**Background**
A builder of robot cells loads finished steel rings into washing and measuring machines. The cells go to ring makers, who buy them by fixed-price contract. The builder needs a small three-finger pneumatic gripper that centres each ring from outside. It will call off 500 a year.

**Goals**
- Grip and centre rings of 101 to 109 mm outside diameter without marking the rim.
- Carry 2.7 kg by friction alone while lifting at 5 m/s². The rings are oily; assume a friction coefficient of 0.1.
- At 6 bar, close with at least 540 N, all fingers together, measured where the fingers are seated.
- Open or close within 0.1 s.
- Tell the robot whether the gripper is open, holding a ring, or shut on nothing.
- Run two million cycles with regreasing only.
- Sell for no more than 900 euro, with fingers and sensing.

**Constraints**
- Height at most 105 mm above the robot's adapter plate. Everything, plugs included, stays inside a 160 mm circle. Mass at most 1.0 kg.
- The adapter has three M5 threads, evenly spaced on a 62 mm circle, and two opposite 4 mm dowels on a 60 mm circle, each 30° from a screw. The adapter may be wider than the gripper, so nothing may leave downward.
- Filtered air at 2.5 to 8 bar comes through two 6 mm tubes from a 5/2 valve. The cell's own check valves trap the air at an emergency stop.
- Two 24 V PNP inputs are free, on M8 three-pin plugs.
- Each finger must withstand 300 N pushed outward at its grip face.
- 5 to 60 °C, light oil mist, IP40.
- The maker is a small precision machine shop. Its grinder takes plain disc wheels only, and there is no money for moulds or dies.

The designer's answer:

**What the rings ask of the jaws**

The rings set the travel. From 109 to 101 mm is 4 mm on the radius. I want 0.4 mm of room a side to drop over the largest ring, and I allow 0.85 mm of squeeze for a soft lining, since the rim must not be marked. That makes 5.25 mm a jaw.

The force has two measures. At the finger seats I need 540 N. At the ring, lifting takes 2.7 × (9.81 + 5) = 40 N, so at a friction coefficient of 0.1 the three fingers must press with 400 N together.

One piston has to move three jaws alike. Bell-crank levers would do it, but they need three levers with pivots, and their round ends make line contact in the slides. A wedge with three sloping arms is one piece and bears on flat faces. The price aim and the life both favour it.

The slope follows from force and height. A 40 mm bore with a 12 mm rod gives π/4 × (40² − 12²) × 0.6 = 686 N on the closing side at 6 bar. At 40° from the axis the ideal jaw force is 686 / tan 40° = 818 N. I estimate that friction takes just under three tenths, which leaves about 580 N at the seats. At 45° the same sum gives about 490 N, too little. At 30° force is plentiful, but the piston needs 9.4 mm of stroke instead of 6.5, and both cylinder and wedge chamber grow by 2.9 mm. So it is 40°, and 6.5 mm of piston gives 6.5 × tan 40° = 5.45 mm of jaw.

The bore is boxed in as well. With 32 mm even the ideal force is only 494 N. With 50 mm the wall beside the 11 mm seats of the mounting screws would be 0.5 mm. A steel liner would add a piece and its fitting, so the 40 mm bore goes straight into the aluminium body, hard anodised and honed. That is one choice the price makes.

**Holding a tall finger down**

The middle of the grip face is 86.75 mm above the adapter; the wedge pulls at about 47 mm when open. So 300 N at the finger tips the slide with 300 × 0.0395 = 11.85 N m. The slide's shoulders start 16 mm from the axis and its floor ends at 33 mm, so the couple is 11.85 / 0.017 = about 700 N, up at the nose and down at the heel; the wedge's own downward pull, left out here, eases the nose. Shut, the lever grows to 46 mm, but the base grows to 22.5 mm, and the couple falls to about 610 N.

I could mill T-slots into the body, but then aluminium edges take the tipping at every grip, two million times. Instead, each slide runs in an open channel 15 mm wide, and hardened plates reach into grooves beside its 8 mm neck. A V-shaped plate spans each gap between jaws and serves two of them, so three plates do the work of six. Prying about its outer edge multiplies a plate's 350 N by 10.5 / 4.3, or about 850 N if one M4 takes it all. Normal tightening clamps with several times that.

Slides, plates and wedge are 16MnCr5, case hardened and ground. The body is 7075, for its threads and for firm support under the coat. Its channel floors fall away from 33 mm outward, so a slide's bevelled heel never rides on them.

**A hook that a flat wheel can grind**

The wedge must pull as well as push, so it has to hook into each slide. A T-shaped hook is symmetrical, but a plain wheel can't reach behind its lips. I make both halves open to one side: the slide has a 4 mm lip with a 4.04 mm groove behind it, and the wedge has a 4 mm rib. They overlap by 3.6 mm on the jaw's middle plane, so the pull stays central.

This is the most heavily loaded place. If one jaw meets held work first, it takes the whole piston: 915 N at 8 bar, or 915 / sin 40° = 1,420 N square to the rib. The roots of rib and lip both get radii of 1.5 mm. For a 3.46 mm rib I estimate 850 MPa at the root in that case, against a fatigue limit near 860; scaled by thickness alone, a 3 mm lip would see 850 × (3.46 / 3)² = 1,130 MPa. So both are 4 mm thick, for 850 × (3.46 / 4)² = 636 MPa, or about 660 because the thicker rib is 3% shorter. Shared by three jaws it is well under half of that. The first case needs a test.

The thick hook has its price. Behind a 3 mm lip the slide's shoulders could start 14 mm from the axis; here they start at 16 mm. The slide tips harder on the shorter base, and I estimate that the added friction takes 15 N from the grip at the strips, which leaves 475 N.

The same event pushes the wedge sideways with 915 / tan 40° = 1,090 N. The wall that guides the rod is only 8 mm thick, so the piston carries a bronze-filled PTFE guide ring as a second support.

**Closing up the body**

The heights add up from the adapter: 8.5 mm to the base cover's stop pad, 6.5 of stroke, 15 of piston, 8 of wall, and 14.5 of channel make a body 52.5 mm high and 70 mm across. Slides stand to 63 mm and fingers to 94.5 mm. The piston lands on the cylinder roof when open and on the base cover when shut, so the hooks never act as stops.

Each air passage is 2 mm. Opening sweeps π/4 × 40² × 6.5 = 8.2 cm³; in 0.1 s that is 26 m/s through the drilling, which is modest. The pocket between the two fittings has a higher floor, to leave metal for the upper one's thread.

The fingers are bare 6061, milled, each with a cross tenon and two M4 screws. Moulded pads would need a mould, so the lining is 4 mm nitrile cord, cut to length and bonded into undercut grooves. The strips lie on a 109.8 mm circle open and 98.9 mm shut. The centre cover is laser-cut stainless sheet; piston, base cover and sensor holder are turned or milled aluminium.

Two 4 mm inductive switches look up at one slide's foot. Both on means open, only the inner one on means a ring is held, both off means shut on nothing. Their leads turn above the mounting face and run through a clip to the M8 plugs behind the body.

For assembly, the wedge goes in from above, each slide runs down its rib to the floor, and the plates slide in from the pockets. Piston and base cover follow from below, then centre cover, fittings, switches and fingers. A guide plate comes off without opening the cylinder: remove the two fingers beside it, which overhang its outer screws, then the centre cover and four screws, draw the dowel by its thread, and slide the plate out. The switches come away with their holder, on the robot, once the cable clip is undone.

**Against the brief**

- Rings of 101 to 109 mm: met at 109, with 0.4 mm a side. To be tested at 101, where my allowance for squeeze leaves only about 0.2 mm of jaw travel between holding the ring and shutting on nothing.
- No marks on the rim: to be tested; only rubber, about 1.1 mm proud, should touch it.
- 2.7 kg at 5 m/s²: to be tested. I estimate 475 N at the strips at 6 bar, so 47.5 N of friction against 40 N.
- 540 N at the seats: about 580 N estimated, to be tested.
- 0.1 s: to be tested; at 200 mm/s the piston needs 0.03 s.
- Three states on two inputs: to be tested. Because of those 0.2 mm, the inner switch must be set with a 101 mm ring in the jaws. The outer one needs a 109 mm ring, which stops the jaw only 0.4 mm plus the squeeze from open.
- Two million cycles: to be tested, above all with one jaw touching first at 8 bar.
- 900 euro: not costed; all pieces and the assembly have to be priced at 500 a year before release. The unlined bore, the shared plates, the bare fingers and the cut cord serve it.
- Height: met, 94.5 mm. Circle: met, about 135 mm over the open fingers and 145 mm over the plugs, but only without the air tubes and the cell's mating connectors. A connector as thick as its plug has √(80² − 50.25²) − 53 = 9 mm before it leaves the 160 mm circle. I must ask the builder whether it counts; if so, the plugs have to move. Nothing leaves downward.
- Mass: met. My budget figure is 0.76 kg; the pieces added up come nearer 0.84 kg.
- Adapter: the pattern is met, with three M5 clearance holes 120° apart on 62 mm and two 4 mm dowel holes on 60 mm, each 30° from a screw. That both dowels enter isn't shown: their holes have only the general tolerance, ±0.1 mm in size and ±0.3 mm in spacing. They need a fit and a position tolerance before release.
- Tubes and plugs: met, two fittings for 6 mm tube and two M8 three-pin plugs.
- 300 N a finger: met by calculation. The rib sees 300 / cos 40° = 392 N, less than its share at 8 bar. The finger's inner screw sees about 410 N.
- 2.5 to 8 bar: missed with 2.7 kg at 2.5 bar, else to be tested at both ends; the 540 N holds only from about 6 bar up, and the 2.7 kg only from about 5 bar; strength at 8 bar is the hook's case above. At 2.5 bar friction gives 47.5 × 2.5 / 6 = 20 N against 40 N, and at 5.1 bar a bare 40 N, so a pressure booster ahead of the 5/2 valve must feed the jaws at least 6 bar, or up to 8 if the test asks it. From 2.5 bar that is 6 / 2.5 = 2.4 times, more than a booster that only doubles can give. Which type keeps pace with the cell, and who supplies it, has to be settled with the builder.
- 5 to 60 °C and light oil mist: to be tested; nitrile itself allows both.
- IP40: to be tested. With noses that end at 14 mm and a 1 mm centre cover, the open jaws would leave a slit of about 1.6 mm, and a step milled straight across the plates would leave corners open 2 mm below the slide. So the noses reach in to 13.2 mm, 0.4 mm from the cover's edge, the cover is 1.5 mm thick, and the plates stay high beside the noses, 0.5 mm below the slide. The slit is then √(0.4² + 0.5²) = 0.64 mm, under the 1 mm that IP40 allows, and the cover still lifts out between the open noses.

The wedge does not lock itself and I fit no spring, so the grip depends on the cell's check valves. A cut tube still drops the ring, and 47.5 N against 40 N is a margin of 1.2 where friction grips usually get 2. So the gripper's instructions must allow its use only behind a fence that keeps people clear of the ring's whole path. Whether every cell has one is still open, and the builder must confirm it before release.

Not yet in the model that follows:

- Pressure booster: no release without it.
- Fit and position tolerance of the body's two dowel holes for the adapter: no release without them.

design.py (build123d, millimetres) builds the pieces and their assembly, and ends with product, the parts list, where each made piece names the folder of its shop programs. Its other words: bodies: what moves as one, the first standing still; joins: how the copies of a body hold; joints: a tree, each at 0 in the pose drawn; flexible: thin and springy; stops: copies that meet at the end of a range; loops: pins that close a linkage; cables: drawn only; order: each copy with the way it comes from, and how far; show: about six seconds of the product at work; stands: false if it is held, hung or bolted down; mounted: what a wall, door or bench holds; along: threaded on before the wire is fixed; part_of: the larger machine; yearly: how many are made in a year; spec: the ratings, loads, sizes and flows of such a product; drives: what moves each axis; tools: tool points with their payload; tolerances: datums, sizes and fits that matter, by piece. Part 1 of 2:

FILE: design.py
"""Three-finger self-centring pneumatic gripper, drawn open.

A double-acting piston lifts a three-armed wedge. Each arm hooks into the sloping groove of a slide,
so that all three jaws move alike. Pieces of a jaw have x pointing outward from the gripper's axis.
"""
from math import acos, cos, radians, sin, sqrt, tan

from build123d import *


# Layout
JAW_ANGLES = (270, 30, 150)
POCKET_ANGLES = (330, 90, 210)
STROKE = 6.5  # of the piston
RAMP_ANGLE = 40  # from the axis
JAW_STROKE = STROKE * tan(radians(RAMP_ANGLE))
LEAD_IN = 0.5
EDGE_BREAK = 0.3
PITCH = {3: 0.5, 4: 0.7, 5: 0.8}
CLEARANCE_HOLE = {3: 3.4, 4: 4.5, 5: 5.5}
DRILL_POINT = 140

# Coats; all sizes hold as coated and honed
ANODISE, HONING, NICKEL = 0.03, 0.005, 0.005  # half of the body's coat grows outward; honing counts a side

# Body, outside
BODY_D, BODY_H = 70, 52.5
POCKET_R, POCKET_WALL, POCKET_LAND = 31.5, 25, 30  # radius; wall and edge lands from the axis
LEDGE_HIGH, LEDGE_LOW = 34, 22.5
LEDGES = (LEDGE_HIGH, LEDGE_LOW, LEDGE_LOW)  # the high one is over the ports
MOUNT_PCD, MOUNT_SEAT_D, MOUNT_SEAT_DEPTH = 62, 11, 5  # for three ISO 4762 M5 into the robot's adapter plate
LOCATOR_PCD, LOCATOR_ANGLES, LOCATOR_DEPTH = 60, (60, 240), 6  # for the adapter's two 4 mm dowels
CHANNEL_W, FLOOR_Z = 15, 38
RUN_OUT_X, RUN_OUT_ANGLE = 33, 5  # the floor falls away before a slide's heel can reach it
GREASE_W, GREASE_DEPTH, GREASE_END = 4, 0.4, 30  # groove along each floor
RELIEF_X, RELIEF_Y, RELIEF_TOP, RELIEF_R = 24, 14.5, 36.5, 3.5  # notch in the flank of the left jaw's pillar
LABEL_L, LABEL_W, LABEL_Z, LABEL_FLOOR, LABEL_T, LABEL_GAP = 29, 10, 10, 31.5, 0.5, 0.4
PLUG_Z, PLUG_SEAT, PLUG_SEAT_D = 45, 22.5, 10
PLUG_HEAD_D, PLUG_HEAD_H, PLUG_SOCKET = 9.5, 2, 3
PLUG_THREAD_L = 4

# Cylinder
BORE_D, ROOF_Z, BORE_LEAD = 40, 30, (0.4, 1.1)  # lead-in across and along
MOUTH_D, MOUTH_Z = BORE_D + 2 * BORE_LEAD[0], 8.2  # the piston's seal passes the lower port unsqueezed
ROD_BORE_D, CHAMBER_D = 12, 29
ROD_SEAL, ROD_GROOVE_D, ROD_GROOVE_W, ROD_GROOVE_Z = (12, 2), 15.3, 2.7, 31.5

# Air
PORTS = ((298, 28.5), (358, 6))  # angle and height of the closing and the opening port, M5
SPOT_FACE, SPOT_FACE_D = 34.6, 9
PORT_THREAD, PORT_DRILL, PASSAGE_D = 4.8, 6.5, 2
BASE_PORT_R, BASE_PORT_THREAD, BASE_PORT_DRILL = 28.5, 5.5, 27.5  # M3, for hoseless mounting
PURGE_Z, PURGE_FACE_D = 32, 8
PURGE_THREAD, PURGE_END, PURGE_RISER_R, PURGE_RISER_D = 7.5, 22.5, 24, 2.5
FITTING_D, FITTING_L, FITTING_NECK_D, FITTING_NECK_L = 10, 13.5, 8, 2
FITTING_SHOULDER_R, FITTING_SEAL_D, FITTING_SEAL_T = 0.9, 8.6, 0.8
FITTING_THREAD_L, FITTING_BORE = 3.5, 2.5  # the bore is the hexagon socket for its key
RING_D, RING_T, RING_GAP, TUBE_D = 12, 1.7, 0.4, 6
RING_SLEEVE_D, RING_SLEEVE_L, RING_BARB_D, RING_BARB_L = 7.6, 4, 8.3, 1

# Base cover
BASE_SEAT_Z, BASE_T, BASE_D, BASE_GAP = 4, 3.8, 48, 0.2
BASE_SCREW_R, EAR_R, BASE_THREAD, BASE_DRILL, SINK_D = 26.5, 5.5, 8, 10, 9.2
SUNK_HEAD_D = 8.96  # ISO 10642 M4
SPIGOT_D, SPIGOT_H, PAD_D, PAD_H = MOUTH_D - 0.08, 4, 20, 0.5
BASE_SEAL, BASE_GROOVE_D, BASE_GROOVE_DEPTH = (41, 1.78), 45.2, 1.35
AIRWAY_W, AIRWAY_Z = 4, 1

# Piston
PISTON_Z = BASE_SEAT_Z + SPIGOT_H + PAD_H + STROKE
PISTON_H = ROOF_Z - PISTON_Z
PISTON_D, PISTON_RIM, PISTON_BOSS_D, ROD_SEAT = BORE_D - 0.4, 12.5, 18, 4
PISTON_SEAL, PISTON_GROOVE_D, PISTON_GROOVE_W, PISTON_GROOVE_Z = (34.5, 3), 34.9, 3.7, 7.2
# With the rod guide, the guide ring bears the side load when one jaw meets the work first
BAND_T, BAND_W, BAND_CUT = 1.55, 3.9, 1.5
BAND_GROOVE_D, BAND_GROOVE_W, BAND_GROOVE_Z = BORE_D - 2 * BAND_T - 0.05, 4, 1.5
BOLT_SEAT_D, BOLT_SEAT, WASHER_D, WASHER_T = 11, 6.5, 9, 1

# Slide; the switches sense its foot, and the screw in the foot closes a grease way to the hook
SLIDE_W, SLIDE_H, SLIDE_NOSE, SLIDE_TOE, SLIDE_END = CHANNEL_W - 0.06, 25, 13.2, 16, 39
SHOULDER_H, GROOVE_TOP, NECK_W = BODY_H - FLOOR_Z - 0.05, 20.5, 8
NECK_END = 18.7  # when shut it clears the centre cover, wherever that lies on its screws
KEY_X, KEY_W, KEY_DEPTH = 28.5, 5, 2.2
FINGER_SCREW_PITCH = 14
FINGER_THREAD, FINGER_DRILL = 6.2, 7.8
FINGER_SCREWS_X = (KEY_X - FINGER_SCREW_PITCH / 2, KEY_X + FINGER_SCREW_PITCH / 2)
FOOT_END, FOOT_H, FOOT_CORNER, FOOT_SCREW_Z, NOTCH_X, NOTCH_TOP = 40, 7.5, 0.7, 4.5, 37, 12
FOOT_THREAD, FOOT_DRILL = 6, 20

# Hook; its depths count square to the ramp, from the slide's sloping end. The slide's lip and the wedge's rib overlap
# on the jaw's middle plane, so the pull is central; both are open to one side, where a plain grinding wheel enters
RAMP_X = 4.5  # where the sloping end's plane meets the body's top
LIP, SLOT_BACK, HOOK_W = 4, 8.04, 3.6
HOOK_PLAY, SIDE_ROOM, LIP_ROOM = 0.04, 0.2, 0.5
LIP_ROOT_R, RIB_ROOT_R = 1.5, 1.5  # one hook bears the whole piston when its jaw meets the work first
LIP_ROOT, RIB_ROOT = HOOK_W / 2 + SIDE_ROOM + LIP_ROOT_R, HOOK_W / 2 + SIDE_ROOM + RIB_ROOT_R
RIB_FACE, RIB_BACK = SLOT_BACK - HOOK_PLAY / 2, LIP + HOOK_PLAY / 2
ENTRY_X, ENTRY_W, ENTRY_DEPTH = 21.3, 3, 1  # a slot across the sole cuts the lip's lead-in

WEDGE_Z, WEDGE_H, WEDGE_ROOT_R = FLOOR_Z + STROKE + 0.5, 7, 5
ARM_END, ARM_BACK = 20.5, CHANNEL_W / 2 - SIDE_ROOM
RIB_END, RIB_END_R = 7.6, 1  # the rib's upper end, down the slope from RAMP_X, and its corner at the arm
ROD_D, ROD_L = ROD_BORE_D - 0.03, WEDGE_Z - ROOF_Z + ROD_SEAT
ROD_RELIEF_D, ROD_RELIEF_W, ROD_THREAD, ROD_DRILL = 11.2, 1.5, 8, 10.5

# Guide plate; x runs along the middle of its pocket
PLATE_T, PLATE_TONGUE, PLATE_EDGE, PLATE_CROTCH_R = 5.5, NECK_W / 2 + 0.5, 16.5, 14
PLATE_BEVEL, PLATE_RIM_BEVEL, PLATE_NOSE, PLATE_STEP, PLATE_STEP_H = 2.5, 0.7, 9, 15.3, 4
PLATE_SCREWS_X, PLATE_SCREW_Y, SCREW_SEAT_D = (16, 26.7), 12.2, 8  # along and beside a jaw
PLATE_THREAD, PLATE_DRILL = 8.2, 10
DOWEL_D, DOWEL_R = 4, 18
DOWEL_L, DOWEL_HOLE, DOWEL_IN = 8, 4.2, 3.5
DOWEL_PRESS_D, DOWEL_SLIP_D = 3.98, 4.04  # tight in the body, free in the plate
PULL_D, PULL_DEPTH = 2.5, 4.5  # the dowel is drawn by this thread; its plate then slides out over the pocket

# Centre cover
COVER_T, COVER_SIDE, COVER_END, COVER_CORNER_R, COVER_SCREW_R = 1.5, 12.8, PLATE_STEP - 0.3, 3, 12.2

# Finger
FINGER_Z = FLOOR_Z + SLIDE_H
FINGER_W, FINGER_NOSE, FINGER_END, NOSE_W, NOSE_L = 19, 13, 67, 8.5, 8
STEP_LOW, STEP_HIGH, FINGER_H = 9.5, 16, 31.5
RISER_R, GRIP_R, TIP_ROUND, STEP_EDGE_R, FINGER_BEVEL, FINGER_CORNER = 29, 56, 4, 1, 6.5, 3
HEEL_ANGLE = 41  # from the upright
HEEL_H = FINGER_BEVEL / tan(radians(HEEL_ANGLE))
TENON_W, TENON_H, HEAD_SINK = KEY_W - 0.04, 2, 4.3
STRIP_D, STRIP_X, STRIP_Y, STRIP_FOOT, STRIP_L, STRIP_SLANT = 4, 56.7, 4.8, 3, 17.2, 30

# Sensor holder and its two switches, which have the sizes of a smooth 4 mm barrel with a lead
HOLDER_ANGLE, HOLDER_Z = JAW_ANGLES[1], 17.5
HOLDER_W, HOLDER_H, HOLDER_BACK, HOLDER_FRONT, HOLDER_SADDLE, HOLDER_BEVEL = 30, 8.5, 34.5, 41.5, 24, 0.8
HOLDER_SCREW_Y = 8.5
HOLDER_SPOT, HOLDER_SPOT_D, HOLDER_THREAD, HOLDER_DRILL = 33, 5, 8.8, 10.5
OPEN_AT, EMPTY_AT = (39, 2), (34.8, -3.3)  # the foot leaves the first as the jaw starts, the second just before it is shut
SENSOR_D, SENSOR_L = 4, 22  # the second lies half in a groove of the body
SENSOR_BORE, SENSOR_GAP = SENSOR_D + 0.05, 0.5  # the gap to the foot sets where each one switches
SENSOR_GROOVE_D = SENSOR_D + 0.2  # the inner one slides in it until its set screw is tightened
SENSOR_Z, HOLDER_MID = FLOOR_Z - SENSOR_GAP, HOLDER_Z + HOLDER_H / 2
GRUB_L = 3  # the switches' M3 set screws
BOSS_X, BOSS_W = OPEN_AT[0] + SENSOR_D / 2 + GRUB_L, 5.6  # the outer one's boss

# The switches' leads turn above the mounting face and run through a clip behind the body to their M8 plugs
LEAD_D, LEAD_TURNS = 2.4, ((38.5, 11, 100), (40.5, 7, 85))  # place and heading at which each runs level
CLIP_ANGLE, CLIP_Z, CLIP_THREAD, CLIP_DRILL = 70, 13, 7.5, 9
CLIP_BORE, CLIP_T, CLIP_W, CLIP_DROP = 5, 1, 8, 7.5
M8_D, M8_L, M8_THREAD_L, M8_TAIL_D, M8_TAIL_L = 9.5, 32, 7, 5, 7  # IEC 61076-2-104
M8_MOUTH_D, M8_PIN_D, M8_PINS = 5.4, 1, ((-1.7, 0), (1.7, 0), (0, 1.7))
M8_OUT, M8_ALONG = (35.5, 45.5), 21  # from the axis and past the clip

UP = (Align.CENTER, Align.CENTER, Align.MIN)
DOWN = (Align.CENTER, Align.CENTER, Align.MAX)
FAR = 100  # beyond every piece


def polar(r, angle, y=0):
    """The point r out along an angle, and y to the left of that line."""
    a = radians(angle)
    return r * cos(a) - y * sin(a), r * sin(a) + y * cos(a)


def side(angle, r, z, y=0):
    """A plane that faces outward at an angle round the body; its y is up."""
    return Plane((*polar(r, angle, y), z), x_dir=(*polar(0, angle, 1), 0), z_dir=(*polar(1, angle), 0))


def place(angle, r=0, z=0, y=0):
    """Upright, turned to an angle round the body."""
    return Rot(0, 0, angle) * Pos(r, y, z)


def ramp(base_z, angle=0):
    """The sloping end of a slide, for a piece that stands at base_z: x across, y up the slope, z into the slide."""
    normal = (*polar(cos(radians(RAMP_ANGLE)), angle), sin(radians(RAMP_ANGLE)))
    return Plane((*polar(RAMP_X, angle), BODY_H - base_z), x_dir=(*polar(0, angle, 1), 0), z_dir=normal)


def hook_section(base_z, angle=0):
    """Square to the ramp's slope: x across, y into the slide."""
    slope = ramp(base_z, angle)
    return Plane(slope.origin, x_dir=slope.x_dir, z_dir=-slope.y_dir)


def point_length(d):
    return d / 2 / tan(radians(DRILL_POINT / 2))


def drilled(d, depth):
    """A blind hole with the drill's point, at the current locations."""
    Cylinder(d / 2, depth, align=DOWN, mode=Mode.SUBTRACT)
    with Locations((0, 0, -depth)):
        Cone(0, d / 2, point_length(d), align=DOWN, mode=Mode.SUBTRACT)


def tapped(size, thread, depth):
    """A blind thread and its core hole, at the current locations."""
    drilled(size - PITCH[size], depth)
    Cylinder(size / 2, thread, align=DOWN, mode=Mode.SUBTRACT)


def mouth(d, width=EDGE_BREAK):
    """The lead-in of a hole, at the current locations."""
    Cone(d / 2 - width, d / 2 + width, 2 * width, align=DOWN, mode=Mode.SUBTRACT)


def circles(shape, d, z):
    """The round edges of one diameter at one height."""
    return [e for e in shape.edges().filter_by(GeomType.CIRCLE) if abs(e.radius - d / 2) < 1e-4 and abs(e.arc_center.Z - z) < 1e-4]


def base_outline(gap=0):
    """The base cover's outline: a disc with an ear under each jaw."""
    disc, ear = BASE_D / 2 + gap, EAR_R + gap
    lean = acos((disc - ear) / BASE_SCREW_R)
    with BuildSketch() as outline:
        with BuildLine():
            for a in JAW_ANGLES:
                on_ear = [polar(BASE_SCREW_R + ear * cos(lean), a, way * ear * sin(lean)) for way in (-1, 1)]
                on_disc = [polar(disc * cos(lean), a + turn, way * disc * sin(lean)) for turn, way in ((0, -1), (0, 1), (120, -1))]
                Line(on_disc[0], on_ear[0])
                ThreePointArc(on_ear[0], polar(BASE_SCREW_R + ear, a), on_ear[1])
                Line(on_ear[1], on_disc[1])
                ThreePointArc(on_disc[1], polar(disc, a + 60), on_disc[2])
        make_face()
    return outline.sketch


def plate_screws(angle=0):
    """The four screws of the guide plate over the pocket at an angle."""
    return [polar(x, angle + way * 60, -way * PLATE_SCREW_Y) for way in (-1, 1) for x in PLATE_SCREWS_X]


def make_body():
    with BuildPart() as body:
        # Turned: cylinder, rod guide with its seal groove, wedge chamber
        rod, groove_top = ROD_BORE_D / 2, ROD_GROOVE_Z + ROD_GROOVE_W
        with BuildSketch(Plane.XZ):
            Polygon((MOUTH_D / 2, 0), (BODY_D / 2 - LEAD_IN, 0), (BODY_D / 2, LEAD_IN), (BODY_D / 2, BODY_H - LEAD_IN),
                    (BODY_D / 2 - LEAD_IN, BODY_H), (CHAMBER_D / 2, BODY_H), (CHAMBER_D / 2, FLOOR_Z), (rod + LEAD_IN, FLOOR_Z), (rod, FLOOR_Z - LEAD_IN),
                    (rod, groove_top), (ROD_GROOVE_D / 2, groove_top), (ROD_GROOVE_D / 2, ROD_GROOVE_Z), (rod, ROD_GROOVE_Z),
                    (rod, ROOF_Z), (BORE_D / 2, ROOF_Z), (BORE_D / 2, MOUTH_Z + BORE_LEAD[1]), (MOUTH_D / 2, MOUTH_Z), align=None)
        revolve(axis=Axis.Z)

        # Slide channels, with a lead-in along the top; each floor has a grease groove and a run-out
        half = CHANNEL_W / 2
        for angle in JAW_ANGLES:
            with BuildSketch(side(angle, 0, 0)):
                flank = [(half, FLOOR_Z), (half, BODY_H - EDGE_BREAK), (half + EDGE_BREAK, BODY_H)]
                Polygon(*flank, *[(-y, z) for y, z in flank[::-1]], align=None)
            extrude(amount=BODY_D, mode=Mode.SUBTRACT)
            with Locations(place(angle, RUN_OUT_X, FLOOR_Z) * Rot(0, RUN_OUT_ANGLE, 0)):
                Box(CHANNEL_W, CHANNEL_W, CHANNEL_W / 2, align=(Align.MIN, Align.CENTER, Align.MIN), mode=Mode.SUBTRACT)
        with BuildSketch(Plane.XY.offset(FLOOR_Z)):
            with PolarLocations((ROD_BORE_D + GREASE_END) / 2, 3, JAW_ANGLES[0]):
                SlotOverall(GREASE_END - ROD_BORE_D, GREASE_W)
        extrude(amount=-GREASE_DEPTH, mode=Mode.SUBTRACT)

        # Pockets, each with a mounting hole in its ledge
        for angle, ledge in zip(POCKET_ANGLES, LEDGES):
            with BuildSketch(Plane.XY.offset(ledge)):
                with Locations(Rot(0, 0, angle)):
                    with Locations((POCKET_WALL + POCKET_R, 0)):
                        Circle(POCKET_R)
                    with Locations((POCKET_LAND + FAR / 2, 0)):
                        Rectangle(FAR, FAR)
            extrude(amount=BODY_H, mode=Mode.SUBTRACT)
            with Locations((*polar(MOUNT_PCD / 2, angle), ledge)):
                Hole(MOUNT_SEAT_D / 2, MOUNT_SEAT_DEPTH)
                Hole(CLEARANCE_HOLE[5] / 2, BODY_H)
        with BuildSketch(side(JAW_ANGLES[2] + 90, RELIEF_Y, LEDGE_LOW)):
            with Locations((-RELIEF_X, 0)):
                notch = Rectangle(BODY_D, RELIEF_TOP - LEDGE_LOW, align=(Align.MAX, Align.MIN))
            fillet(notch.vertices().group_by(Axis.X)[-1], RELIEF_R)
        extrude(amount=PLATE_EDGE, mode=Mode.SUBTRACT)

        # Guide plates' screws and dowels
        with Locations(*[(*at, BODY_H) for angle in POCKET_ANGLES for at in plate_screws(angle)]):
            tapped(4, PLATE_THREAD, PLATE_DRILL)
        with Locations(*[(*polar(DOWEL_R, angle), BODY_H) for angle in POCKET_ANGLES]):
            Hole(DOWEL_PRESS_D / 2, DOWEL_HOLE)
            mouth(DOWEL_D)

        # Base: the cover's recess and screws, locating holes, the hoseless closing port
        extrude(base_outline(BASE_GAP), BASE_SEAT_Z, dir=(0, 0, 1), mode=Mode.SUBTRACT)
        with Locations(*[Location((*polar(BASE_SCREW_R, angle), BASE_SEAT_Z), (180, 0, 0)) for angle in JAW_ANGLES]):
            tapped(4, BASE_THREAD, BASE_DRILL)
        with Locations(*[Location(polar(LOCATOR_PCD / 2, angle), (180, 0, 0)) for angle in LOCATOR_ANGLES]):
            drilled(DOWEL_D, LOCATOR_DEPTH)
            mouth(DOWEL_D)
        with Locations(Location(polar(BASE_PORT_R, PORTS[0][0]), (180, 0, 0))):
            tapped(3, BASE_PORT_THREAD, BASE_PORT_DRILL)

        # Air ports
        with Locations(*[side(angle, SPOT_FACE, z) for angle, z in PORTS]):
            Cylinder(SPOT_FACE_D / 2, 1, align=UP, mode=Mode.SUBTRACT)
            tapped(5, PORT_THREAD, PORT_DRILL)
            Hole(PASSAGE_D / 2, SPOT_FACE - BORE_D / 2 + 1)

        # Purge port, into the front floor's groove, and grease ports, into the wedge chamber
        with Locations(side(JAW_ANGLES[0], SPOT_FACE, PURGE_Z)):
            Cylinder(PURGE_FACE_D / 2, 1, align=UP, mode=Mode.SUBTRACT)
            tapped(4, PURGE_THREAD, SPOT_FACE - PURGE_END)
        with Locations((*polar(PURGE_RISER_R, JAW_ANGLES[0]), FLOOR_Z)):
            drilled(PURGE_RISER_D, FLOOR_Z - PURGE_Z)
        with Locations(*[side(angle, PLUG_SEAT, PLUG_Z) for angle in POCKET_ANGLES]):
            Cylinder(PLUG_SEAT_D / 2, PLUG_SEAT_D, align=UP, mode=Mode.SUBTRACT)
            Hole(5 / 2, PLUG_SEAT - CHAMBER_D / 2 + 1)

        # Name plate's recess, the sensor holder's threads, the inner switch's groove and the clip's thread
        extrude(side(JAW_ANGLES[0], LABEL_FLOOR, LABEL_Z) * label_outline(), LABEL_W, mode=Mode.SUBTRACT)
        with Locations(*[side(HOLDER_ANGLE, HOLDER_SPOT, HOLDER_MID, way * HOLDER_SCREW_Y) for way in (-1, 1)]):
            Cylinder(HOLDER_SPOT_D / 2, HOLDER_SPOT_D, align=UP, mode=Mode.SUBTRACT)
            tapped(4, HOLDER_THREAD, HOLDER_DRILL)
        with Locations(place(HOLDER_ANGLE, EMPTY_AT[0], FLOOR_Z, EMPTY_AT[1])):
            Hole(SENSOR_GROOVE_D / 2, FLOOR_Z)
        with Locations(side(CLIP_ANGLE, BODY_D / 2, CLIP_Z)):
            tapped(3, CLIP_THREAD, CLIP_DRILL)
    return body.part


def make_base_cover():
    """z = 0 is the face that seats in the body."""
    with BuildPart() as cover:
        extrude(base_outline(), BASE_T, dir=(0, 0, -1))
        with BuildSketch():
            Circle(BASE_GROOVE_D / 2)
            Circle(SPIGOT_D / 2, mode=Mode.SUBTRACT)
        extrude(amount=-BASE_GROOVE_DEPTH, mode=Mode.SUBTRACT)
        Cylinder(SPIGOT_D / 2, SPIGOT_H, align=UP)
        Cylinder(PAD_D / 2, SPIGOT_H + PAD_H, align=UP)
        chamfer(circles(cover, SPIGOT_D, SPIGOT_H), LEAD_IN)
        # Three airways, so that one meets the opening port whichever way the cover goes in
        with BuildSketch(Plane.XY.offset(AIRWAY_Z)):
            with PolarLocations(BORE_D / 2, 3, PORTS[1][0]):
                SlotCenterToCenter(BORE_D, AIRWAY_W)
        extrude(amount=SPIGOT_H, mode=Mode.SUBTRACT)
        with Locations(*[Location((*polar(BASE_SCREW_R, angle), -BASE_T), (180, 0, 0)) for angle in JAW_ANGLES]):
            CounterSinkHole(CLEARANCE_HOLE[4] / 2, SINK_D / 2, counter_sink_angle=90)
        Hole(3 / 2)  # the hoseless opening port, M3
    return cover.part


def make_piston():
    with BuildPart() as piston:
        Cylinder(PISTON_D / 2, PISTON_RIM, align=UP)
        Cylinder(PISTON_BOSS_D / 2, PISTON_H, align=UP)
        chamfer(circles(piston, PISTON_D, 0) + circles(piston, PISTON_D, PISTON_RIM), LEAD_IN)
        with BuildSketch(Plane.XZ):
            with Locations((PISTON_GROOVE_D / 2, PISTON_GROOVE_Z)):
                Rectangle(PISTON_D, PISTON_GROOVE_W, align=Align.MIN)
            with Locations((BAND_GROOVE_D / 2, BAND_GROOVE_Z)):
                Rectangle(PISTON_D, BAND_GROOVE_W, align=Align.MIN)
        revolve(axis=Axis.Z, mode=Mode.SUBTRACT)
        Hole(BOLT_SEAT_D / 2, BOLT_SEAT)
        with Locations((0, 0, PISTON_H)):
            CounterBoreHole(CLEARANCE_HOLE[5] / 2, ROD_BORE_D / 2, ROD_SEAT)
            mouth(ROD_BORE_D)
    return piston.part


def wedge_outline():
    """Three arms; the back of each runs on to the root of the next."""
    root = (ARM_BACK - HOOK_W / 2 * cos(radians(60))) / sin(radians(60))
    arm = ((root, -HOOK_W / 2), (ARM_END, -HOOK_W / 2), (ARM_END, ARM_BACK))
    with BuildSketch() as star:
        Polygon(*[polar(x, angle, y) for angle in JAW_ANGLES for x, y in arm], align=None)
        fillet(star.vertices().sort_by_distance((0, 0, 0))[:3], WEDGE_ROOT_R)
    return star.sketch


def make_wedge():
    """z = 0 is the underside of the arms."""
    with BuildPart() as wedge:
        extrude(wedge_outline(), WEDGE_H)
        # Each arm's sloping rib: its face, which opens the jaw, and the round-bottomed groove for the slide's lip
        for angle in JAW_ANGLES:
            with BuildSketch(ramp(WEDGE_Z, angle).offset(RIB_FACE)):
                Rectangle(CHANNEL_W, FAR)
            extrude(amount=ARM_END, mode=Mode.SUBTRACT)
            with BuildSketch(hook_section(WEDGE_Z, angle)):
                with Locations((RIB_ROOT, RIB_BACK)):
                    RectangleRounded(CHANNEL_W, LIP_ROOM + RIB_BACK, RIB_ROOT_R, align=Align.MAX)
            extrude(amount=FAR, both=True, mode=Mode.SUBTRACT)
            # A slide tilts in its play as it grips, and bears on the rib's upper end: that is cut square, at full thickness
            with BuildSketch(ramp(WEDGE_Z, angle).offset(RIB_BACK - RIB_ROOT_R)):
                with Locations((RIB_ROOT, -RIB_END)):
                    RectangleRounded(CHANNEL_W, CHANNEL_W, RIB_END_R, align=(Align.MAX, Align.MIN))
            extrude(amount=SLOT_BACK, mode=Mode.SUBTRACT)
        # Piston rod, with a grinding relief at its root and a lead-in for the seal
        with BuildSketch(Plane.XZ):
            Polygon((0, 0), (0, -ROD_L), (ROD_D / 2 - BORE_LEAD[0], -ROD_L), (ROD_D / 2, -ROD_L + BORE_LEAD[1]), (ROD_D / 2, -ROD_RELIEF_W),
                    (ROD_RELIEF_D / 2, -ROD_RELIEF_W), (ROD_RELIEF_D / 2, 0), align=None)
        revolve(axis=Axis.Z)
        with Locations(Location((0, 0, -ROD_L), (180, 0, 0))):
            tapped(5, ROD_THREAD, ROD_DRILL)
    return wedge.part


def make_slide():
    """z = 0 is the sole, which runs on the channel's floor."""
    with BuildPart() as slide:
        # Under the nose the shoulders end in a blunt toe, square to the ramp
        with BuildSketch(Plane.XZ):
            Polygon((0, 0), (FOOT_END - LEAD_IN, 0), (FOOT_END, LEAD_IN), (FOOT_END, FOOT_H), (NOTCH_X, FOOT_H), (NOTCH_X, NOTCH_TOP),
                    (SLIDE_END, NOTCH_TOP), (SLIDE_END, SLIDE_H), (SLIDE_NOSE, SLIDE_H), (SLIDE_NOSE, SHOULDER_H), (SLIDE_TOE, SHOULDER_H),
                    (0, SHOULDER_H - SLIDE_TOE * tan(radians(RAMP_ANGLE))), align=None)
        extrude(amount=SLIDE_W / 2, both=True)
        # Bevels along the sole and at the foot's corners
        with BuildSketch(Plane.YZ):
            with GridLocations(SLIDE_W, 0, 2, 1):
                RegularPolygon(LEAD_IN, 4)
        extrude(amount=FOOT_END, mode=Mode.SUBTRACT)
        with BuildSketch():
            with Locations(*[(FOOT_END, way * SLIDE_W / 2) for way in (-1, 1)]):
                RegularPolygon(FOOT_CORNER, 4)
        extrude(amount=FOOT_H, mode=Mode.SUBTRACT)
        # The neck: grooves for the guide plates, and room to pass over the centre cover
        with BuildSketch(Plane.XY.offset(SHOULDER_H)):
            Rectangle(FAR, FAR)
            with Locations((NECK_END, 0)):
                Rectangle(FAR, NECK_W, align=(Align.MIN, Align.CENTER), mode=Mode.SUBTRACT)
        extrude(amount=GROOVE_TOP - SHOULDER_H, mode=Mode.SUBTRACT)
        # Sloping end: the lip stops short of one flank, and the round-cornered groove behind it opens to that side
        split(bisect_by=ramp(FLOOR_Z))
        with BuildSketch(hook_section(FLOOR_Z)):
            with Locations((HOOK_W / 2, 0)):
                Rectangle(SLIDE_W, SLOT_BACK, align=Align.MIN)
            with Locations((-LIP_ROOT, LIP)):
                RectangleRounded(SLIDE_W, SLOT_BACK - LIP, LIP_ROOT_R, align=Align.MIN)
        extrude(amount=FAR, both=True, mode=Mode.SUBTRACT)
        with Locations((ENTRY_X, 0)):
            Box(ENTRY_W, FAR, ENTRY_DEPTH, align=(Align.MIN, Align.CENTER, Align.MIN), mode=Mode.SUBTRACT)
        # Finger interface: a 5 mm cross slot between two M4 threads
        with Locations((KEY_X, 0, SLIDE_H)):
            Box(KEY_W, FAR, KEY_DEPTH, align=DOWN, mode=Mode.SUBTRACT)
        with Locations(*[(x, 0, SLIDE_H) for x in FINGER_SCREWS_X]):
            tapped(4, FINGER_THREAD, FINGER_DRILL)
        with Locations(side(0, FOOT_END, FOOT_SCREW_Z)):
            tapped(3, FOOT_THREAD, FOOT_DRILL)
    return slide.part


def vee(beside, radius=0):
    """What lies between two jaws, at least `beside` from the middle of each."""
    apex = beside / sin(radians(60))
    with BuildSketch() as sector:
        Polygon((apex, 0), polar(FAR, -60, beside), polar(FAR, 60, -beside), align=None)
        if radius:
            fillet(sector.vertices().sort_by(Axis.X)[0], radius)
    return sector.sketch


def plate_outline():
    with BuildSketch() as outline:
        Circle(BODY_D / 2)
        add(vee(PLATE_TONGUE), mode=Mode.INTERSECT)
        add(vee(PLATE_EDGE, PLATE_CROTCH_R), mode=Mode.SUBTRACT)
        Rectangle(2 * PLATE_NOSE, FAR, mode=Mode.SUBTRACT)
    return outline.sketch


def make_guide_plate():
    with BuildPart() as plate:
        extrude(plate_outline(), PLATE_T)
        chamfer(circles(plate, BODY_D, PLATE_T), PLATE_RIM_BEVEL)
        # Bevel of the edge over the pocket
        extrude(Pos(Z=PLATE_T) * vee(PLATE_EDGE - PLATE_BEVEL, PLATE_CROTCH_R + PLATE_BEVEL), -PLATE_BEVEL, taper=45, mode=Mode.SUBTRACT)
        # Step for the centre cover; beside the slides' noses the plate stays high, and the step's corners run out into the screws' seats
        with BuildSketch(Plane.XY.offset(PLATE_STEP_H)):
            Polygon(*cover_corners((0, 120, 240), PLATE_STEP - COVER_END), align=None)
        extrude(amount=PLATE_T, mode=Mode.SUBTRACT)
        with Locations(*[(*at, PLATE_T) for at in plate_screws()]):
            CounterBoreHole(CLEARANCE_HOLE[4] / 2, SCREW_SEAT_D / 2, PLATE_BEVEL)
        with Locations((DOWEL_R, 0, PLATE_T), Location((DOWEL_R, 0), (180, 0, 0))):
            Hole(DOWEL_SLIP_D / 2)
            mouth(DOWEL_D)
        with Locations((COVER_SCREW_R, 0)):
            Hole(3 / 2)  # M3
    return plate.part


def cover_corners(angles, gap=0):
    """Long sides face the slides, short ones the plates' steps, which lie at the angles."""
    end = COVER_END + gap
    y = (COVER_SIDE + gap - end * cos(radians(60))) / sin(radians(60))
    return [polar(end, angle, way * y) for angle in angles for way in (-1, 1)]


def cover_outline():
    with BuildSketch() as outline:
        Polygon(*cover_corners(POCKET_ANGLES), align=None)
        fillet(outline.vertices(), COVER_CORNER_R)
    return outline.sketch


def make_centre_cover():
    with BuildPart() as cover:
        extrude(cover_outline(), COVER_T)
        with PolarLocations(COVER_SCREW_R, 3, POCKET_ANGLES[0]):
            Hole(CLEARANCE_HOLE[3] / 2)
    return cover.part


def finger_outline():
    half = [(FINGER_NOSE, NOSE_W / 2), (FINGER_NOSE + NOSE_L, FINGER_W / 2), (FINGER_END - FINGER_CORNER, FINGER_W / 2), (FINGER_END, FINGER_W / 2 - FINGER_CORNER)]
    return [(x, -y) for x, y in half] + half[::-1]


def step_outline(r):
    """The finger in plan, outward from a face that is round about the gripper's axis."""
    with BuildSketch() as outline:
        Rectangle(FINGER_END, FINGER_W, align=(Align.MIN, Align.CENTER))
        Circle(r, mode=Mode.SUBTRACT)
        fillet(outline.vertices().group_by(Axis.X)[0], STEP_EDGE_R)
    return outline.sketch


def make_finger():
    """z = 0 is the face that seats on the slide."""
    with BuildPart() as finger:
        with BuildSketch(Plane.XZ):
            Polygon((FINGER_NOSE, 0), (FINGER_END - FINGER_BEVEL, 0), (FINGER_END, HEEL_H), (FINGER_END, FINGER_H - FINGER_BEVEL),
                    (FINGER_END - FINGER_BEVEL, FINGER_H), (FINGER_NOSE, FINGER_H), align=None)
        extrude(amount=FINGER_W / 2, both=True)
        with BuildSketch():
            Polygon(*finger_outline(), align=None)
        extrude(amount=FINGER_H, mode=Mode.INTERSECT)
        # The rounded lead-in of the tip, then riser and grip face
        with BuildSketch(Plane.XZ) as tip:
            Polygon((0, STEP_HIGH), (GRIP_R, STEP_HIGH), (GRIP_R, FINGER_H), (FAR, FINGER_H), (FAR, FAR), (0, FAR), align=None)
            fillet(tip.vertices().sort_by_distance((GRIP_R, FINGER_H, 0))[0], TIP_ROUND)
        revolve(axis=Axis.Z, mode=Mode.SUBTRACT)
        for r, z in ((RISER_R, STEP_LOW), (GRIP_R, STEP_HIGH)):
            with BuildSketch(Plane.XY.offset(z)):
                Circle(FAR)
                add(step_outline(r), mode=Mode.SUBTRACT)
            extrude(amount=FINGER_H, mode=Mode.SUBTRACT)
        # Tenon for the slide's cross slot, and the screw holes
        with Locations((KEY_X, 0)):
            Box(TENON_W, FINGER_W, TENON_H, align=DOWN)
        chamfer(finger.edges().filter_by(Axis.Y).group_by(Axis.Z)[0], EDGE_BREAK)
        with Locations(*[(x, 0, z) for x, z in zip(FINGER_SCREWS_X, (STEP_LOW, STEP_HIGH))]):
            CounterBoreHole(CLEARANCE_HOLE[4] / 2, SCREW_SEAT_D / 2, HEAD_SINK)
        # Undercut grooves for the grip strips
        with Locations(*[(STRIP_X, way * STRIP_Y, STEP_HIGH - STRIP_FOOT) for way in (-1, 1)]):
            Cylinder(STRIP_D / 2, FINGER_H, align=UP, mode=Mode.SUBTRACT)
    return finger.part


def make_grip_strip():
    with BuildPart() as strip:
        Cylinder(STRIP_D / 2, STRIP_L + STRIP_D, align=UP)
        split(bisect_by=Plane((0, 0, STRIP_L), z_dir=(-sin(radians(STRIP_SLANT)), 0, cos(radians(STRIP_SLANT)))), keep=Keep.BOTTOM)
    return strip.part


def holder_outline():
    """A bar with a saddle that lies on the body."""
    saddle_x = sqrt(BODY_D ** 2 - HOLDER_SADDLE ** 2) / 2
    half = [(saddle_x, HOLDER_SADDLE / 2), (HOLDER_BACK, HOLDER_W / 2), (BOSS_X, HOLDER_W / 2)]
    with BuildSketch() as outline:
        Polygon(*[(x, -y) for x, y in half], *half[::-1], align=None)
        Circle(BODY_D / 2, mode=Mode.SUBTRACT)
    return outline.sketch


def make_sensor_holder():
    with BuildPart() as holder:
        extrude(holder_outline(), HOLDER_H)
        with BuildSketch(Plane.YZ):
            with Locations(*[(way * HOLDER_W / 2, HOLDER_H) for way in (-1, 1)]):
                RegularPolygon(HOLDER_BEVEL, 4)
        extrude(amount=FAR, mode=Mode.SUBTRACT)
        # The switches' seats and set screws; the outer one has a boss between the seats of the two screws
        with Locations(*[at for x, y in (OPEN_AT, EMPTY_AT) for at in (Pos(x, y, HOLDER_H), Location((x, y), (180, 0, 0)))]):
            Hole(SENSOR_BORE / 2)
            mouth(SENSOR_D)
        with BuildSketch(side(0, HOLDER_FRONT, HOLDER_H / 2)):
            Rectangle(HOLDER_W, HOLDER_H)
            with Locations((OPEN_AT[1], 0)):
                Rectangle(BOSS_W, HOLDER_H, mode=Mode.SUBTRACT)
        extrude(amount=BOSS_X - HOLDER_FRONT, mode=Mode.SUBTRACT)
        for x, y in (OPEN_AT, EMPTY_AT):
            with Locations(side(0, BOSS_X, HOLDER_H / 2, y)):
                Hole(3 / 2, BOSS_X - x)  # M3
        with Locations(*[side(0, HOLDER_FRONT, HOLDER_H / 2, way * HOLDER_SCREW_Y) for way in (-1, 1)]):
            Hole(CLEARANCE_HOLE[4] / 2)
    return holder.part


def label_outline(inset=0):
    with BuildSketch() as outline:
        SlotOverall(LABEL_L - 2 * inset, LABEL_W - 2 * inset)
    return outline.sketch


def make_name_plate():
    with BuildPart() as plate:
        extrude(label_outline(LABEL_GAP), LABEL_T)
    return plate.part


# Bought parts
SOCKET = {3: 2.5, 4: 3, 5: 4}  # ISO 4762; button and countersunk heads take the next smaller key
SMALL_SOCKET = {3: 2, 4: 2.5}


def hex_socket(across_flats, top, depth):
    with BuildSketch(Plane.XY.offset(top)) as socket:
        RegularPolygon(across_flats / 2, 6, major_radius=False)
    extrude(socket.sketch, -depth, mode=Mode.SUBTRACT)


def make_cap_screw(size, length):
    head = {4: 7, 5: 8.5}[size]
    with BuildPart() as screw:
        Cylinder(head / 2, size, align=UP)
        Cylinder(size / 2, length, align=DOWN)
        chamfer(circles(screw, head, size) + circles(screw, size, -length), size / 10)
        hex_socket(SOCKET[size], size, 0.55 * size)
    return screw.part


def make_button_screw(size, length):
    head, high = 1.9 * size, 0.55 * size
    with BuildPart() as screw:
        with BuildSketch(Plane.XZ):
            with BuildLine():
                Polyline((0.4 * size, high), (0, high), (0, -length), (0.4 * size, -length), (size / 2, size / 10 - length), (size / 2, 0), (head / 2, 0), (head / 2, 0.15 * high))
                RadiusArc((head / 2, 0.15 * high), (0.4 * size, high), -1.2 * size)
            make_face()
        revolve(axis=Axis.Z)
        hex_socket(SMALL_SOCKET[size], high, 0.6 * high)
    return screw.part


def make_countersunk_screw(size, length):
    with BuildPart() as screw:
        Cone(size / 2, 1.12 * size, 0.62 * size, align=DOWN)
        Cylinder(size / 2, length, align=DOWN)
        chamfer(circles(screw, size, -length), size / 10)
        hex_socket(SMALL_SOCKET[size], 0, 0.45 * size)
    return screw.part


def make_set_screw(size, length):
    with BuildPart() as screw:
        Cylinder(size / 2, length, align=DOWN)
        chamfer(circles(screw, size, -length), size / 10)
        hex_socket(size / 2, 0, size / 2)
    return screw.part


def make_dowel():
    with BuildPart() as dowel:
        Cylinder(DOWEL_D / 2, DOWEL_L, align=UP)
        chamfer(dowel.edges().filter_by(GeomType.CIRCLE), DOWEL_D / 10)
        with Locations((0, 0, DOWEL_L)):
            Hole(PULL_D / 2, PULL_DEPTH)
    return dowel.part


def make_guide_ring():
    with BuildPart() as band:
        Cylinder(BAND_GROOVE_D / 2 + BAND_T, BAND_W)
        Hole(BAND_GROOVE_D / 2)
        with Locations(Location((BORE_D / 2, 0), (45, 0, 0))):
            Box(BORE_D / 2, BAND_CUT, BORE_D / 2, mode=Mode.SUBTRACT)
    return band.part


def make_o_ring(bore, cord):
    with BuildPart() as ring:
        Torus((bore + cord) / 2, cord / 2)
    return ring.part


def make_sealing_washer():
    with BuildPart() as washer:
        Cylinder(WASHER_D / 2, WASHER_T, align=UP)
        Hole(5 / 2)
    return washer.part


def make_grease_plug():
    with BuildPart() as plug:
        Cylinder(PLUG_HEAD_D / 2, PLUG_HEAD_H, align=UP)
        Cylinder(5 / 2, PLUG_THREAD_L, align=DOWN)
        chamfer(circles(plug, PLUG_HEAD_D, PLUG_HEAD_H) + circles(plug, 5, -PLUG_THREAD_L), EDGE_BREAK)
        hex_socket(PLUG_SOCKET, PLUG_HEAD_H, PLUG_SOCKET)
    return plug.part


def make_air_fitting():
    with BuildPart() as fitting:
        Cylinder(5 / 2, FITTING_THREAD_L, align=DOWN)
        Cylinder(FITTING_SEAL_D / 2, FITTING_SEAL_T, align=UP)
        Cylinder(FITTING_NECK_D / 2, FITTING_NECK_L, align=UP)
        with Locations((0, 0, FITTING_NECK_L)):
            Cylinder(FITTING_D / 2, FITTING_L - FITTING_NECK_L, align=UP)
        fillet(circles(fitting, FITTING_D, FITTING_NECK_L) + circles(fitting, FITTING_D, FITTING_L), FITTING_SHOULDER_R)
        with Locations((0, 0, FITTING_L)):
            Hole(RING_SLEEVE_D / 2, RING_SLEEVE_L)
            CounterBoreHole(FITTING_BORE / 2, TUBE_D / 2, FITTING_L - FITTING_NECK_L)
        with Locations((0, 0, FITTING_L - RING_SLEEVE_L)):
            Cylinder(RING_BARB_D / 2, RING_BARB_L + RING_GAP, align=UP, mode=Mode.SUBTRACT)
    return fitting.part


def make_release_ring():
    """z = 0 is the fitting's mouth."""
    with BuildPart() as ring:
        with Locations((0, 0, RING_GAP)):
            Cylinder(RING_D / 2, RING_T, align=UP)
            fillet(circles(ring, RING_D, RING_GAP + RING_T), LEAD_IN)
            Cylinder(RING_SLEEVE_D / 2, RING_SLEEVE_L, align=DOWN)
        with Locations((0, 0, RING_GAP - RING_SLEEVE_L)):
            Cone(RING_SLEEVE_D / 2, RING_BARB_D / 2, RING_BARB_L, align=UP)
        Hole(TUBE_D / 2)
    return ring.part


def make_proximity_switch():
    """z = 0 is the sensing face."""
    with BuildPart() as switch:
        Cylinder(SENSOR_D / 2, SENSOR_L, align=DOWN)
        chamfer(circles(switch, SENSOR_D, 0), EDGE_BREAK)
    return switch.part


def make_switch_plug():
    """z = 0 is where the lead enters."""
    with BuildPart() as plug:
        Cone(M8_TAIL_D / 2, M8_D / 2, M8_TAIL_L, align=UP)
        with Locations((0, 0, M8_TAIL_L)):
            Cylinder(M8_D / 2, M8_L - M8_TAIL_L - M8_THREAD_L, align=UP)
        with Locations((0, 0, M8_L)):
            Cylinder(8 / 2, M8_THREAD_L, align=DOWN)
            Hole(M8_MOUTH_D / 2, M8_THREAD_L)
        with Locations(*[(x, y, M8_L - M8_THREAD_L) for x, y in M8_PINS]):
            Cylinder(M8_PIN_D / 2, M8_THREAD_L - 1, align=UP)
    return plug.part


def make_cable_clip():
    """z = 0 lies on the body, and the loop hangs under the screw."""
    loop = (-CLIP_DROP, CLIP_BORE / 2 + CLIP_T)
    with BuildPart() as clip:
        with BuildSketch(Plane.YZ):
            with Locations((-CLIP_DROP, 0)):
                Rectangle(CLIP_DROP + CLIP_W / 2, 2 * CLIP_T, align=Align.MIN)
            with Locations(loop):
                Circle(CLIP_BORE / 2 + CLIP_T)
                Circle(CLIP_BORE / 2, mode=Mode.SUBTRACT)
        extrude(amount=CLIP_W / 2, both=True)
        Hole(CLEARANCE_HOLE[3] / 2)
    return clip.part

if __name__ == "__main__":
    slide, plate, finger, strip = make_slide(), make_guide_plate(), make_finger(), make_grip_strip()
    plate_screw, small_screw = make_button_screw(4, 10), make_button_screw(3, 5)
    switch, switch_plug, switch_screw = make_proximity_switch(), make_switch_plug(), make_set_screw(3, GRUB_L)
    short_screw, long_screw, base_screw = make_cap_screw(4, 10), make_cap_screw(4, 16), make_countersunk_screw(4, 10)
    dowel, plug, grub, fitting, ring = make_dowel(), make_grease_plug(), make_set_screw(3, 4), make_air_fitting(), make_release_ring()
    flip = Rot(180, 0, 0)
    base_z, cover_z, seat_z = BASE_SEAT_Z - BASE_T, BODY_H + PLATE_STEP_H, BODY_H + PLATE_T - PLATE_BEVEL
    sink = (SINK_D - SUNK_HEAD_D) / 2
    assembly = Compound(children=[
        Location() * make_body(),  # Body-1
        Pos(Z=ROD_GROOVE_Z + ROD_GROOVE_W / 2) * make_o_ring(*ROD_SEAL),  # Rod seal-1
        Pos(Z=WEDGE_Z) * make_wedge(),  # Wedge-1
        Pos(Z=PISTON_Z) * make_piston(),  # Piston-1
        Pos(Z=PISTON_Z + PISTON_GROOVE_Z + PISTON_GROOVE_W / 2) * make_o_ring(*PISTON_SEAL),  # Piston seal-1
        Pos(Z=PISTON_Z + BAND_GROOVE_Z + BAND_GROOVE_W / 2) * make_guide_ring(),  # Guide ring-1
        Pos(Z=PISTON_Z + BOLT_SEAT - WASHER_T) * make_sealing_washer(),  # Sealing washer-1
        Pos(Z=PISTON_Z + BOLT_SEAT - WASHER_T) * flip * make_cap_screw(5, 12),  # Piston bolt, thread lock-1
        Pos(Z=BASE_SEAT_Z) * make_base_cover(),  # Base cover-1
        Pos(Z=BASE_SEAT_Z - BASE_GROOVE_DEPTH / 2) * make_o_ring(*BASE_SEAL),  # Base seal-1
        *[place(a, BASE_SCREW_R, base_z + sink) * flip * base_screw for a in JAW_ANGLES],  # Base screw, thread lock
        *[place(PORTS[0][0], r, base_z) * flip * grub for r in (BASE_PORT_R, 0)],  # Base port plug, thread sealant
        *[place(a, z=FLOOR_Z) * slide for a in JAW_ANGLES],  # Jaw slide
        *[side(a, FOOT_END, FLOOR_Z + FOOT_SCREW_Z).location * small_screw for a in JAW_ANGLES],  # Grease screw, thread lock
        *[place(a, z=BODY_H) * plate for a in POCKET_ANGLES],  # Guide plate
        *[place(a, DOWEL_R, BODY_H - DOWEL_IN) * dowel for a in POCKET_ANGLES],  # Dowel
        *[Pos(*at, seat_z) * plate_screw for a in POCKET_ANGLES for at in plate_screws(a)],  # Guide screw, thread lock
        Pos(Z=cover_z) * make_centre_cover(),  # Centre cover-1
        *[place(a, COVER_SCREW_R, cover_z + COVER_T) * small_screw for a in POCKET_ANGLES],  # Cover screw, thread lock
        *[place(a, z=FINGER_Z) * finger for a in JAW_ANGLES],  # Finger
        *[place(a, STRIP_X, FINGER_Z + STEP_HIGH - STRIP_FOOT, way * STRIP_Y) * strip for a in JAW_ANGLES for way in (-1, 1)],  # Grip strip
        *[place(a, FINGER_SCREWS_X[0], FINGER_Z + STEP_LOW - HEAD_SINK) * short_screw for a in JAW_ANGLES],  # Inner finger screw, thread lock
        *[place(a, FINGER_SCREWS_X[1], FINGER_Z + STEP_HIGH - HEAD_SINK) * long_screw for a in JAW_ANGLES],  # Outer finger screw, thread lock
        *[side(a, PLUG_SEAT, PLUG_Z).location * plug for a in POCKET_ANGLES],  # Grease plug
        side(JAW_ANGLES[0], SPOT_FACE, PURGE_Z).location * make_button_screw(4, 6),  # Purge screw, thread lock-1
        *[side(a, SPOT_FACE, z).location * fitting for a, z in PORTS],  # Air fitting
        *[side(a, SPOT_FACE + FITTING_L, z).location * ring for a, z in PORTS],  # Release ring
        place(HOLDER_ANGLE, z=HOLDER_Z) * make_sensor_holder(),  # Sensor holder-1
        *[side(HOLDER_ANGLE, HOLDER_FRONT, HOLDER_MID, way * HOLDER_SCREW_Y).location * long_screw for way in (-1, 1)],  # Holder screw, thread lock
        *[place(HOLDER_ANGLE, x, SENSOR_Z, y) * switch for x, y in (OPEN_AT, EMPTY_AT)],  # Proximity switch
        *[side(HOLDER_ANGLE, x + SENSOR_D / 2 + GRUB_L, HOLDER_MID, y).location * switch_screw for x, y in (OPEN_AT, EMPTY_AT)],  # Switch set screw, thread lock
        *[place(CLIP_ANGLE, r, M8_D / 2, M8_ALONG) * Rot(-90, 0, 0) * switch_plug for r in M8_OUT],  # Switch plug
        side(CLIP_ANGLE, BODY_D / 2, CLIP_Z).location * make_cable_clip(),  # Cable clip-1
        side(CLIP_ANGLE, BODY_D / 2 + 2 * CLIP_T, CLIP_Z).location * make_button_screw(3, 8),  # Clip screw-1
        side(JAW_ANGLES[0], LABEL_FLOOR, LABEL_Z).location * make_name_plate(),  # Name plate-1
    ])


def copies(name, count, first=1):
    return [f"{name}-{n}" for n in range(first, first + count)]


def outward(angle):
    return [*polar(1, angle), 0]


def each_from(name, angles, travel):
    """One step for each copy, which comes in along its own angle."""
    return [{"put": [f"{name}-{n}"], "from": outward(a), "travel": travel} for n, a in enumerate(angles, 1)]


def male_thread(size, length):
    return [{"male": True, "d": size, "pitch": PITCH[size], "from": [0, 0, 0], "to": [0, 0, -length]}]


def lead(switch, turn, level, plug):
    """A switch's lead: round from the upright, through the clip above or below its middle, and into its plug; no bend is under 3 diameters."""
    r, z, on = BODY_D / 2 + CLIP_T + CLIP_BORE / 2, CLIP_Z - CLIP_DROP + level * LEAD_D / 2, outward(CLIP_ANGLE + 90)
    start, end = Vector(*polar(switch[0], HOLDER_ANGLE, switch[1]), SENSOR_Z - SENSOR_L), Vector(*polar(turn[0], HOLDER_ANGLE, turn[1]), z)
    handle = 0.39 * (end - start).length
    bend = Bezier(start, start + Vector(BELOW) * handle, end - Vector(outward(HOLDER_ANGLE + turn[2])) * handle, end)
    return {"d": LEAD_D, "finish": "black rubber", "through": [
        *[["frame", list(bend @ (k / 4)), list(bend % (k / 4))] for k in range(5)],
        *[["frame", [*polar(r, CLIP_ANGLE, way * CLIP_W / 2), z], on] for way in (-1, 1)],
        ["frame", [*polar(plug, CLIP_ANGLE, M8_ALONG), M8_D / 2], on]]}


def on_ramp(base_z, depth, angle=0):
    """The middle of a hook's face."""
    return list(ramp(base_z, angle).from_local_coords((0, -9, depth)))


GRIP_Z = FINGER_Z + (STEP_HIGH + FINGER_H) / 2
JAWS = list(enumerate(JAW_ANGLES, 1))
ABOVE, BELOW = [0, 0, 1], [0, 0, -1]
FITTING = "straight push-in fitting M5 for 6 mm tube, with sealing ring, 10 bar"
SWITCH = "inductive proximity sensor 4 x 22 mm, flush, side by side, range 0.8 mm, 10-30 V PNP, with lead and M8 3-pin plug"
GENERAL, MILLED, GROUND = "ISO 2768-mK", 0.015, 0.005  # plus or minus, on a face that fits
CASE_STEEL = "case-hardening steel 16MnCr5"

product = {
    "name": "Three-finger pneumatic gripper",
    "yearly": 500,
    "part_of": "handling robot",
    "stands": False,
    "mounted": ["Body-1"],
    "pieces": {
        "Body": {"folder": "body", "material": "aluminium 7075-T6", "finish": "black anodised"},
        "Base cover": {"folder": "base_cover", "material": "aluminium 7075-T6", "finish": "black anodised"},
        "Piston": {"folder": "piston", "material": "aluminium 6061-T6", "finish": "aluminium"},
        "Wedge": {"folder": "wedge", "material": CASE_STEEL, "finish": "blackened steel"},
        "Jaw slide": {"folder": "jaw_slide", "material": CASE_STEEL, "finish": "#948c7e satin nickel"},
        "Guide plate": {"folder": "guide_plate", "material": CASE_STEEL, "finish": "#948c7e satin nickel"},
        "Centre cover": {"folder": "centre_cover", "material": "stainless steel 304", "finish": "#948c7e stainless steel"},
        "Finger": {"folder": "finger", "material": "aluminium 6061-T6", "finish": "aluminium"},
        "Grip strip": {"folder": "grip_strip", "material": "rubber NBR", "finish": "black rubber"},
        "Sensor holder": {"folder": "sensor_holder", "material": "aluminium 6061-T6", "finish": "aluminium"},
        "Name plate": {"folder": "name_plate", "material": "aluminium 5052-H32", "finish": "aluminium"},
        "Rod seal": {"bought": "ORING 12x2", "material": "rubber NBR"},
        "Piston seal": {"bought": "ORING 34.5x3", "material": "rubber NBR"},
        "Guide ring": {"bought": "piston guide ring 40 x 36.9 x 4, bronze-filled PTFE, scarf cut", "finish": "brown plastic", "material": "PTFE", "grams": 2, "flexible": True},
        "Base seal": {"bought": "ORING 41x1.78", "material": "rubber NBR"},
        "Sealing washer": {"bought": "bonded seal M5, 9 x 1, steel with NBR lip", "finish": "zinc steel", "material": "steel", "grams": 0.5},
        "Piston bolt, thread lock": {"bought": "ISO4762 M5x12", "finish": "blackened steel"},  # 4 N m
        "Base screw, thread lock": {"bought": "ISO10642 M4x10", "finish": "blackened steel"},
        "Base port plug, thread sealant": {"bought": "ISO4026 M3x4", "finish": "blackened steel"},
        "Grease screw, thread lock": {"bought": "ISO7380 M3x5", "finish": "blackened steel"},
        "Dowel": {"bought": "pull dowel 4 m6 x 8, hardened, with M2.5 inside thread", "finish": "blackened steel", "material": "steel", "grams": 0.6},
        "Guide screw, thread lock": {"bought": "ISO7380 M4x10", "finish": "blackened steel"},
        "Cover screw, thread lock": {"bought": "ISO7380 M3x5", "finish": "blackened steel"},
        "Inner finger screw, thread lock": {"bought": "ISO4762 M4x10", "finish": "blackened steel"},
        "Outer finger screw, thread lock": {"bought": "ISO4762 M4x16", "finish": "blackened steel"},
        "Holder screw, thread lock": {"bought": "ISO4762 M4x16", "finish": "zinc steel"},
        "Switch set screw, thread lock": {"bought": "ISO4026 M3x3", "finish": "blackened steel"},  # 0.2 N m at most
        "Purge screw, thread lock": {"bought": "ISO7380 M4x6", "finish": "nickel"},
        "Grease plug": {"bought": "blanking plug M5 with hexagon socket", "finish": "blackened steel", "material": "steel", "grams": 1.5, "threads": male_thread(5, PLUG_THREAD_L)},
        "Air fitting": {"bought": FITTING, "finish": "nickel", "material": "brass", "grams": 4, "threads": male_thread(5, FITTING_THREAD_L)},
        "Release ring": {"bought": FITTING, "finish": "#1f7fe8 plastic", "material": "acetal (POM)", "grams": 0.3},
        "Proximity switch": {"bought": SWITCH, "finish": "stainless steel", "material": "stainless steel", "grams": 2},
        "Switch plug": {"bought": SWITCH, "finish": "black plastic", "material": "TPU", "grams": 5},
        "Cable clip": {"bought": "P-clip for a 5 mm bundle, M3", "finish": "black plastic", "material": "PA6", "grams": 0.4},
        "Clip screw": {"bought": "ISO7380 M3x8", "finish": "blackened steel"},
    },
    "bodies": {
        "frame": ["Body-1"],
        "piston": ["Wedge-1", "Piston-1", "Piston seal-1", "Guide ring-1", "Sealing washer-1", "Piston bolt, thread lock-1"],
        **{f"jaw {n}": [f"{name}-{n}" for name in ("Jaw slide", "Grease screw, thread lock", "Finger", "Inner finger screw, thread lock", "Outer finger screw, thread lock")]
           + copies("Grip strip", 2, 2 * n - 1) for n, _ in JAWS},
    },
    "joins": [
        *[[pin, "Body-1", "press"] for pin in copies("Dowel", 3)],
        *[[strip, f"Finger-{n}", "glue"] for n, _ in JAWS for strip in copies("Grip strip", 2, 2 * n - 1)],
        *[[f"Release ring-{n}", f"Air fitting-{n}", "snap"] for n in (1, 2)],
        ["Name plate-1", "Body-1", "glue"],
    ],
    "joints": [
        {"name": "piston", "type": "slide", "on": "frame", "moves": "piston", "at": [0, 0, ROD_GROOVE_Z], "axis": ABOVE, "range": [-STROKE, 0]},
        *[{"name": f"jaw {n}", "type": "slide", "on": "frame", "moves": f"jaw {n}", "at": [*polar(KEY_X, a), BODY_H], "axis": outward(a), "range": [-JAW_STROKE, 0]} for n, a in JAWS],
    ],
    "stops": [
        {"joint": "piston", "at": 0, "between": ["Piston-1", "Body-1"]},
        {"joint": "piston", "at": -STROKE, "between": ["Piston-1", "Base cover-1"]},
    ],
    # Each is a flat rib that slides in a groove, not a pin
    "loops": [{"between": [f"jaw {n}", "piston"], "type": "slot", "at": on_ramp(0, (LIP + SLOT_BACK) / 2, a),
               "axis": list(ramp(0, a).x_dir), "along": list(ramp(0, a).y_dir)} for n, a in JAWS],
    # Closing force on the 40 bore less the 12 rod, at 6 and at 8 bar
    "drives": [{"joint": "piston", "by": ["Body-1", "Piston-1"], "rated": 686, "peak": 915, "speed": 200}],
    # The work lies on the gripper's axis, shared by the three fingers; this point is one finger's grip face
    "tools": [{"on": "Finger-1", "at": [*polar(GRIP_R, JAW_ANGLES[0]), GRIP_Z], "payload_kg": 2.7}],
    # Supply: air at 2.5 to 8 bar, 16 cm3 swept a cycle, from the robot's 5/2 valve through two 6 mm tubes; the lower port opens.
    # The wedge doesn't lock itself: at a stop, the robot's piloted check valves keep the grip.
    # The only electric parts are the two switches: each takes 24 V, 10 mA from the robot and feeds one PNP input, by its own lead and plug.
    # Both on: open. Only the inner one on: a part is gripped. Both off: shut on nothing, or the part is lost.
    "cables": [lead(*way) for way in zip((OPEN_AT, EMPTY_AT), LEAD_TURNS, (1, -1), M8_OUT)],
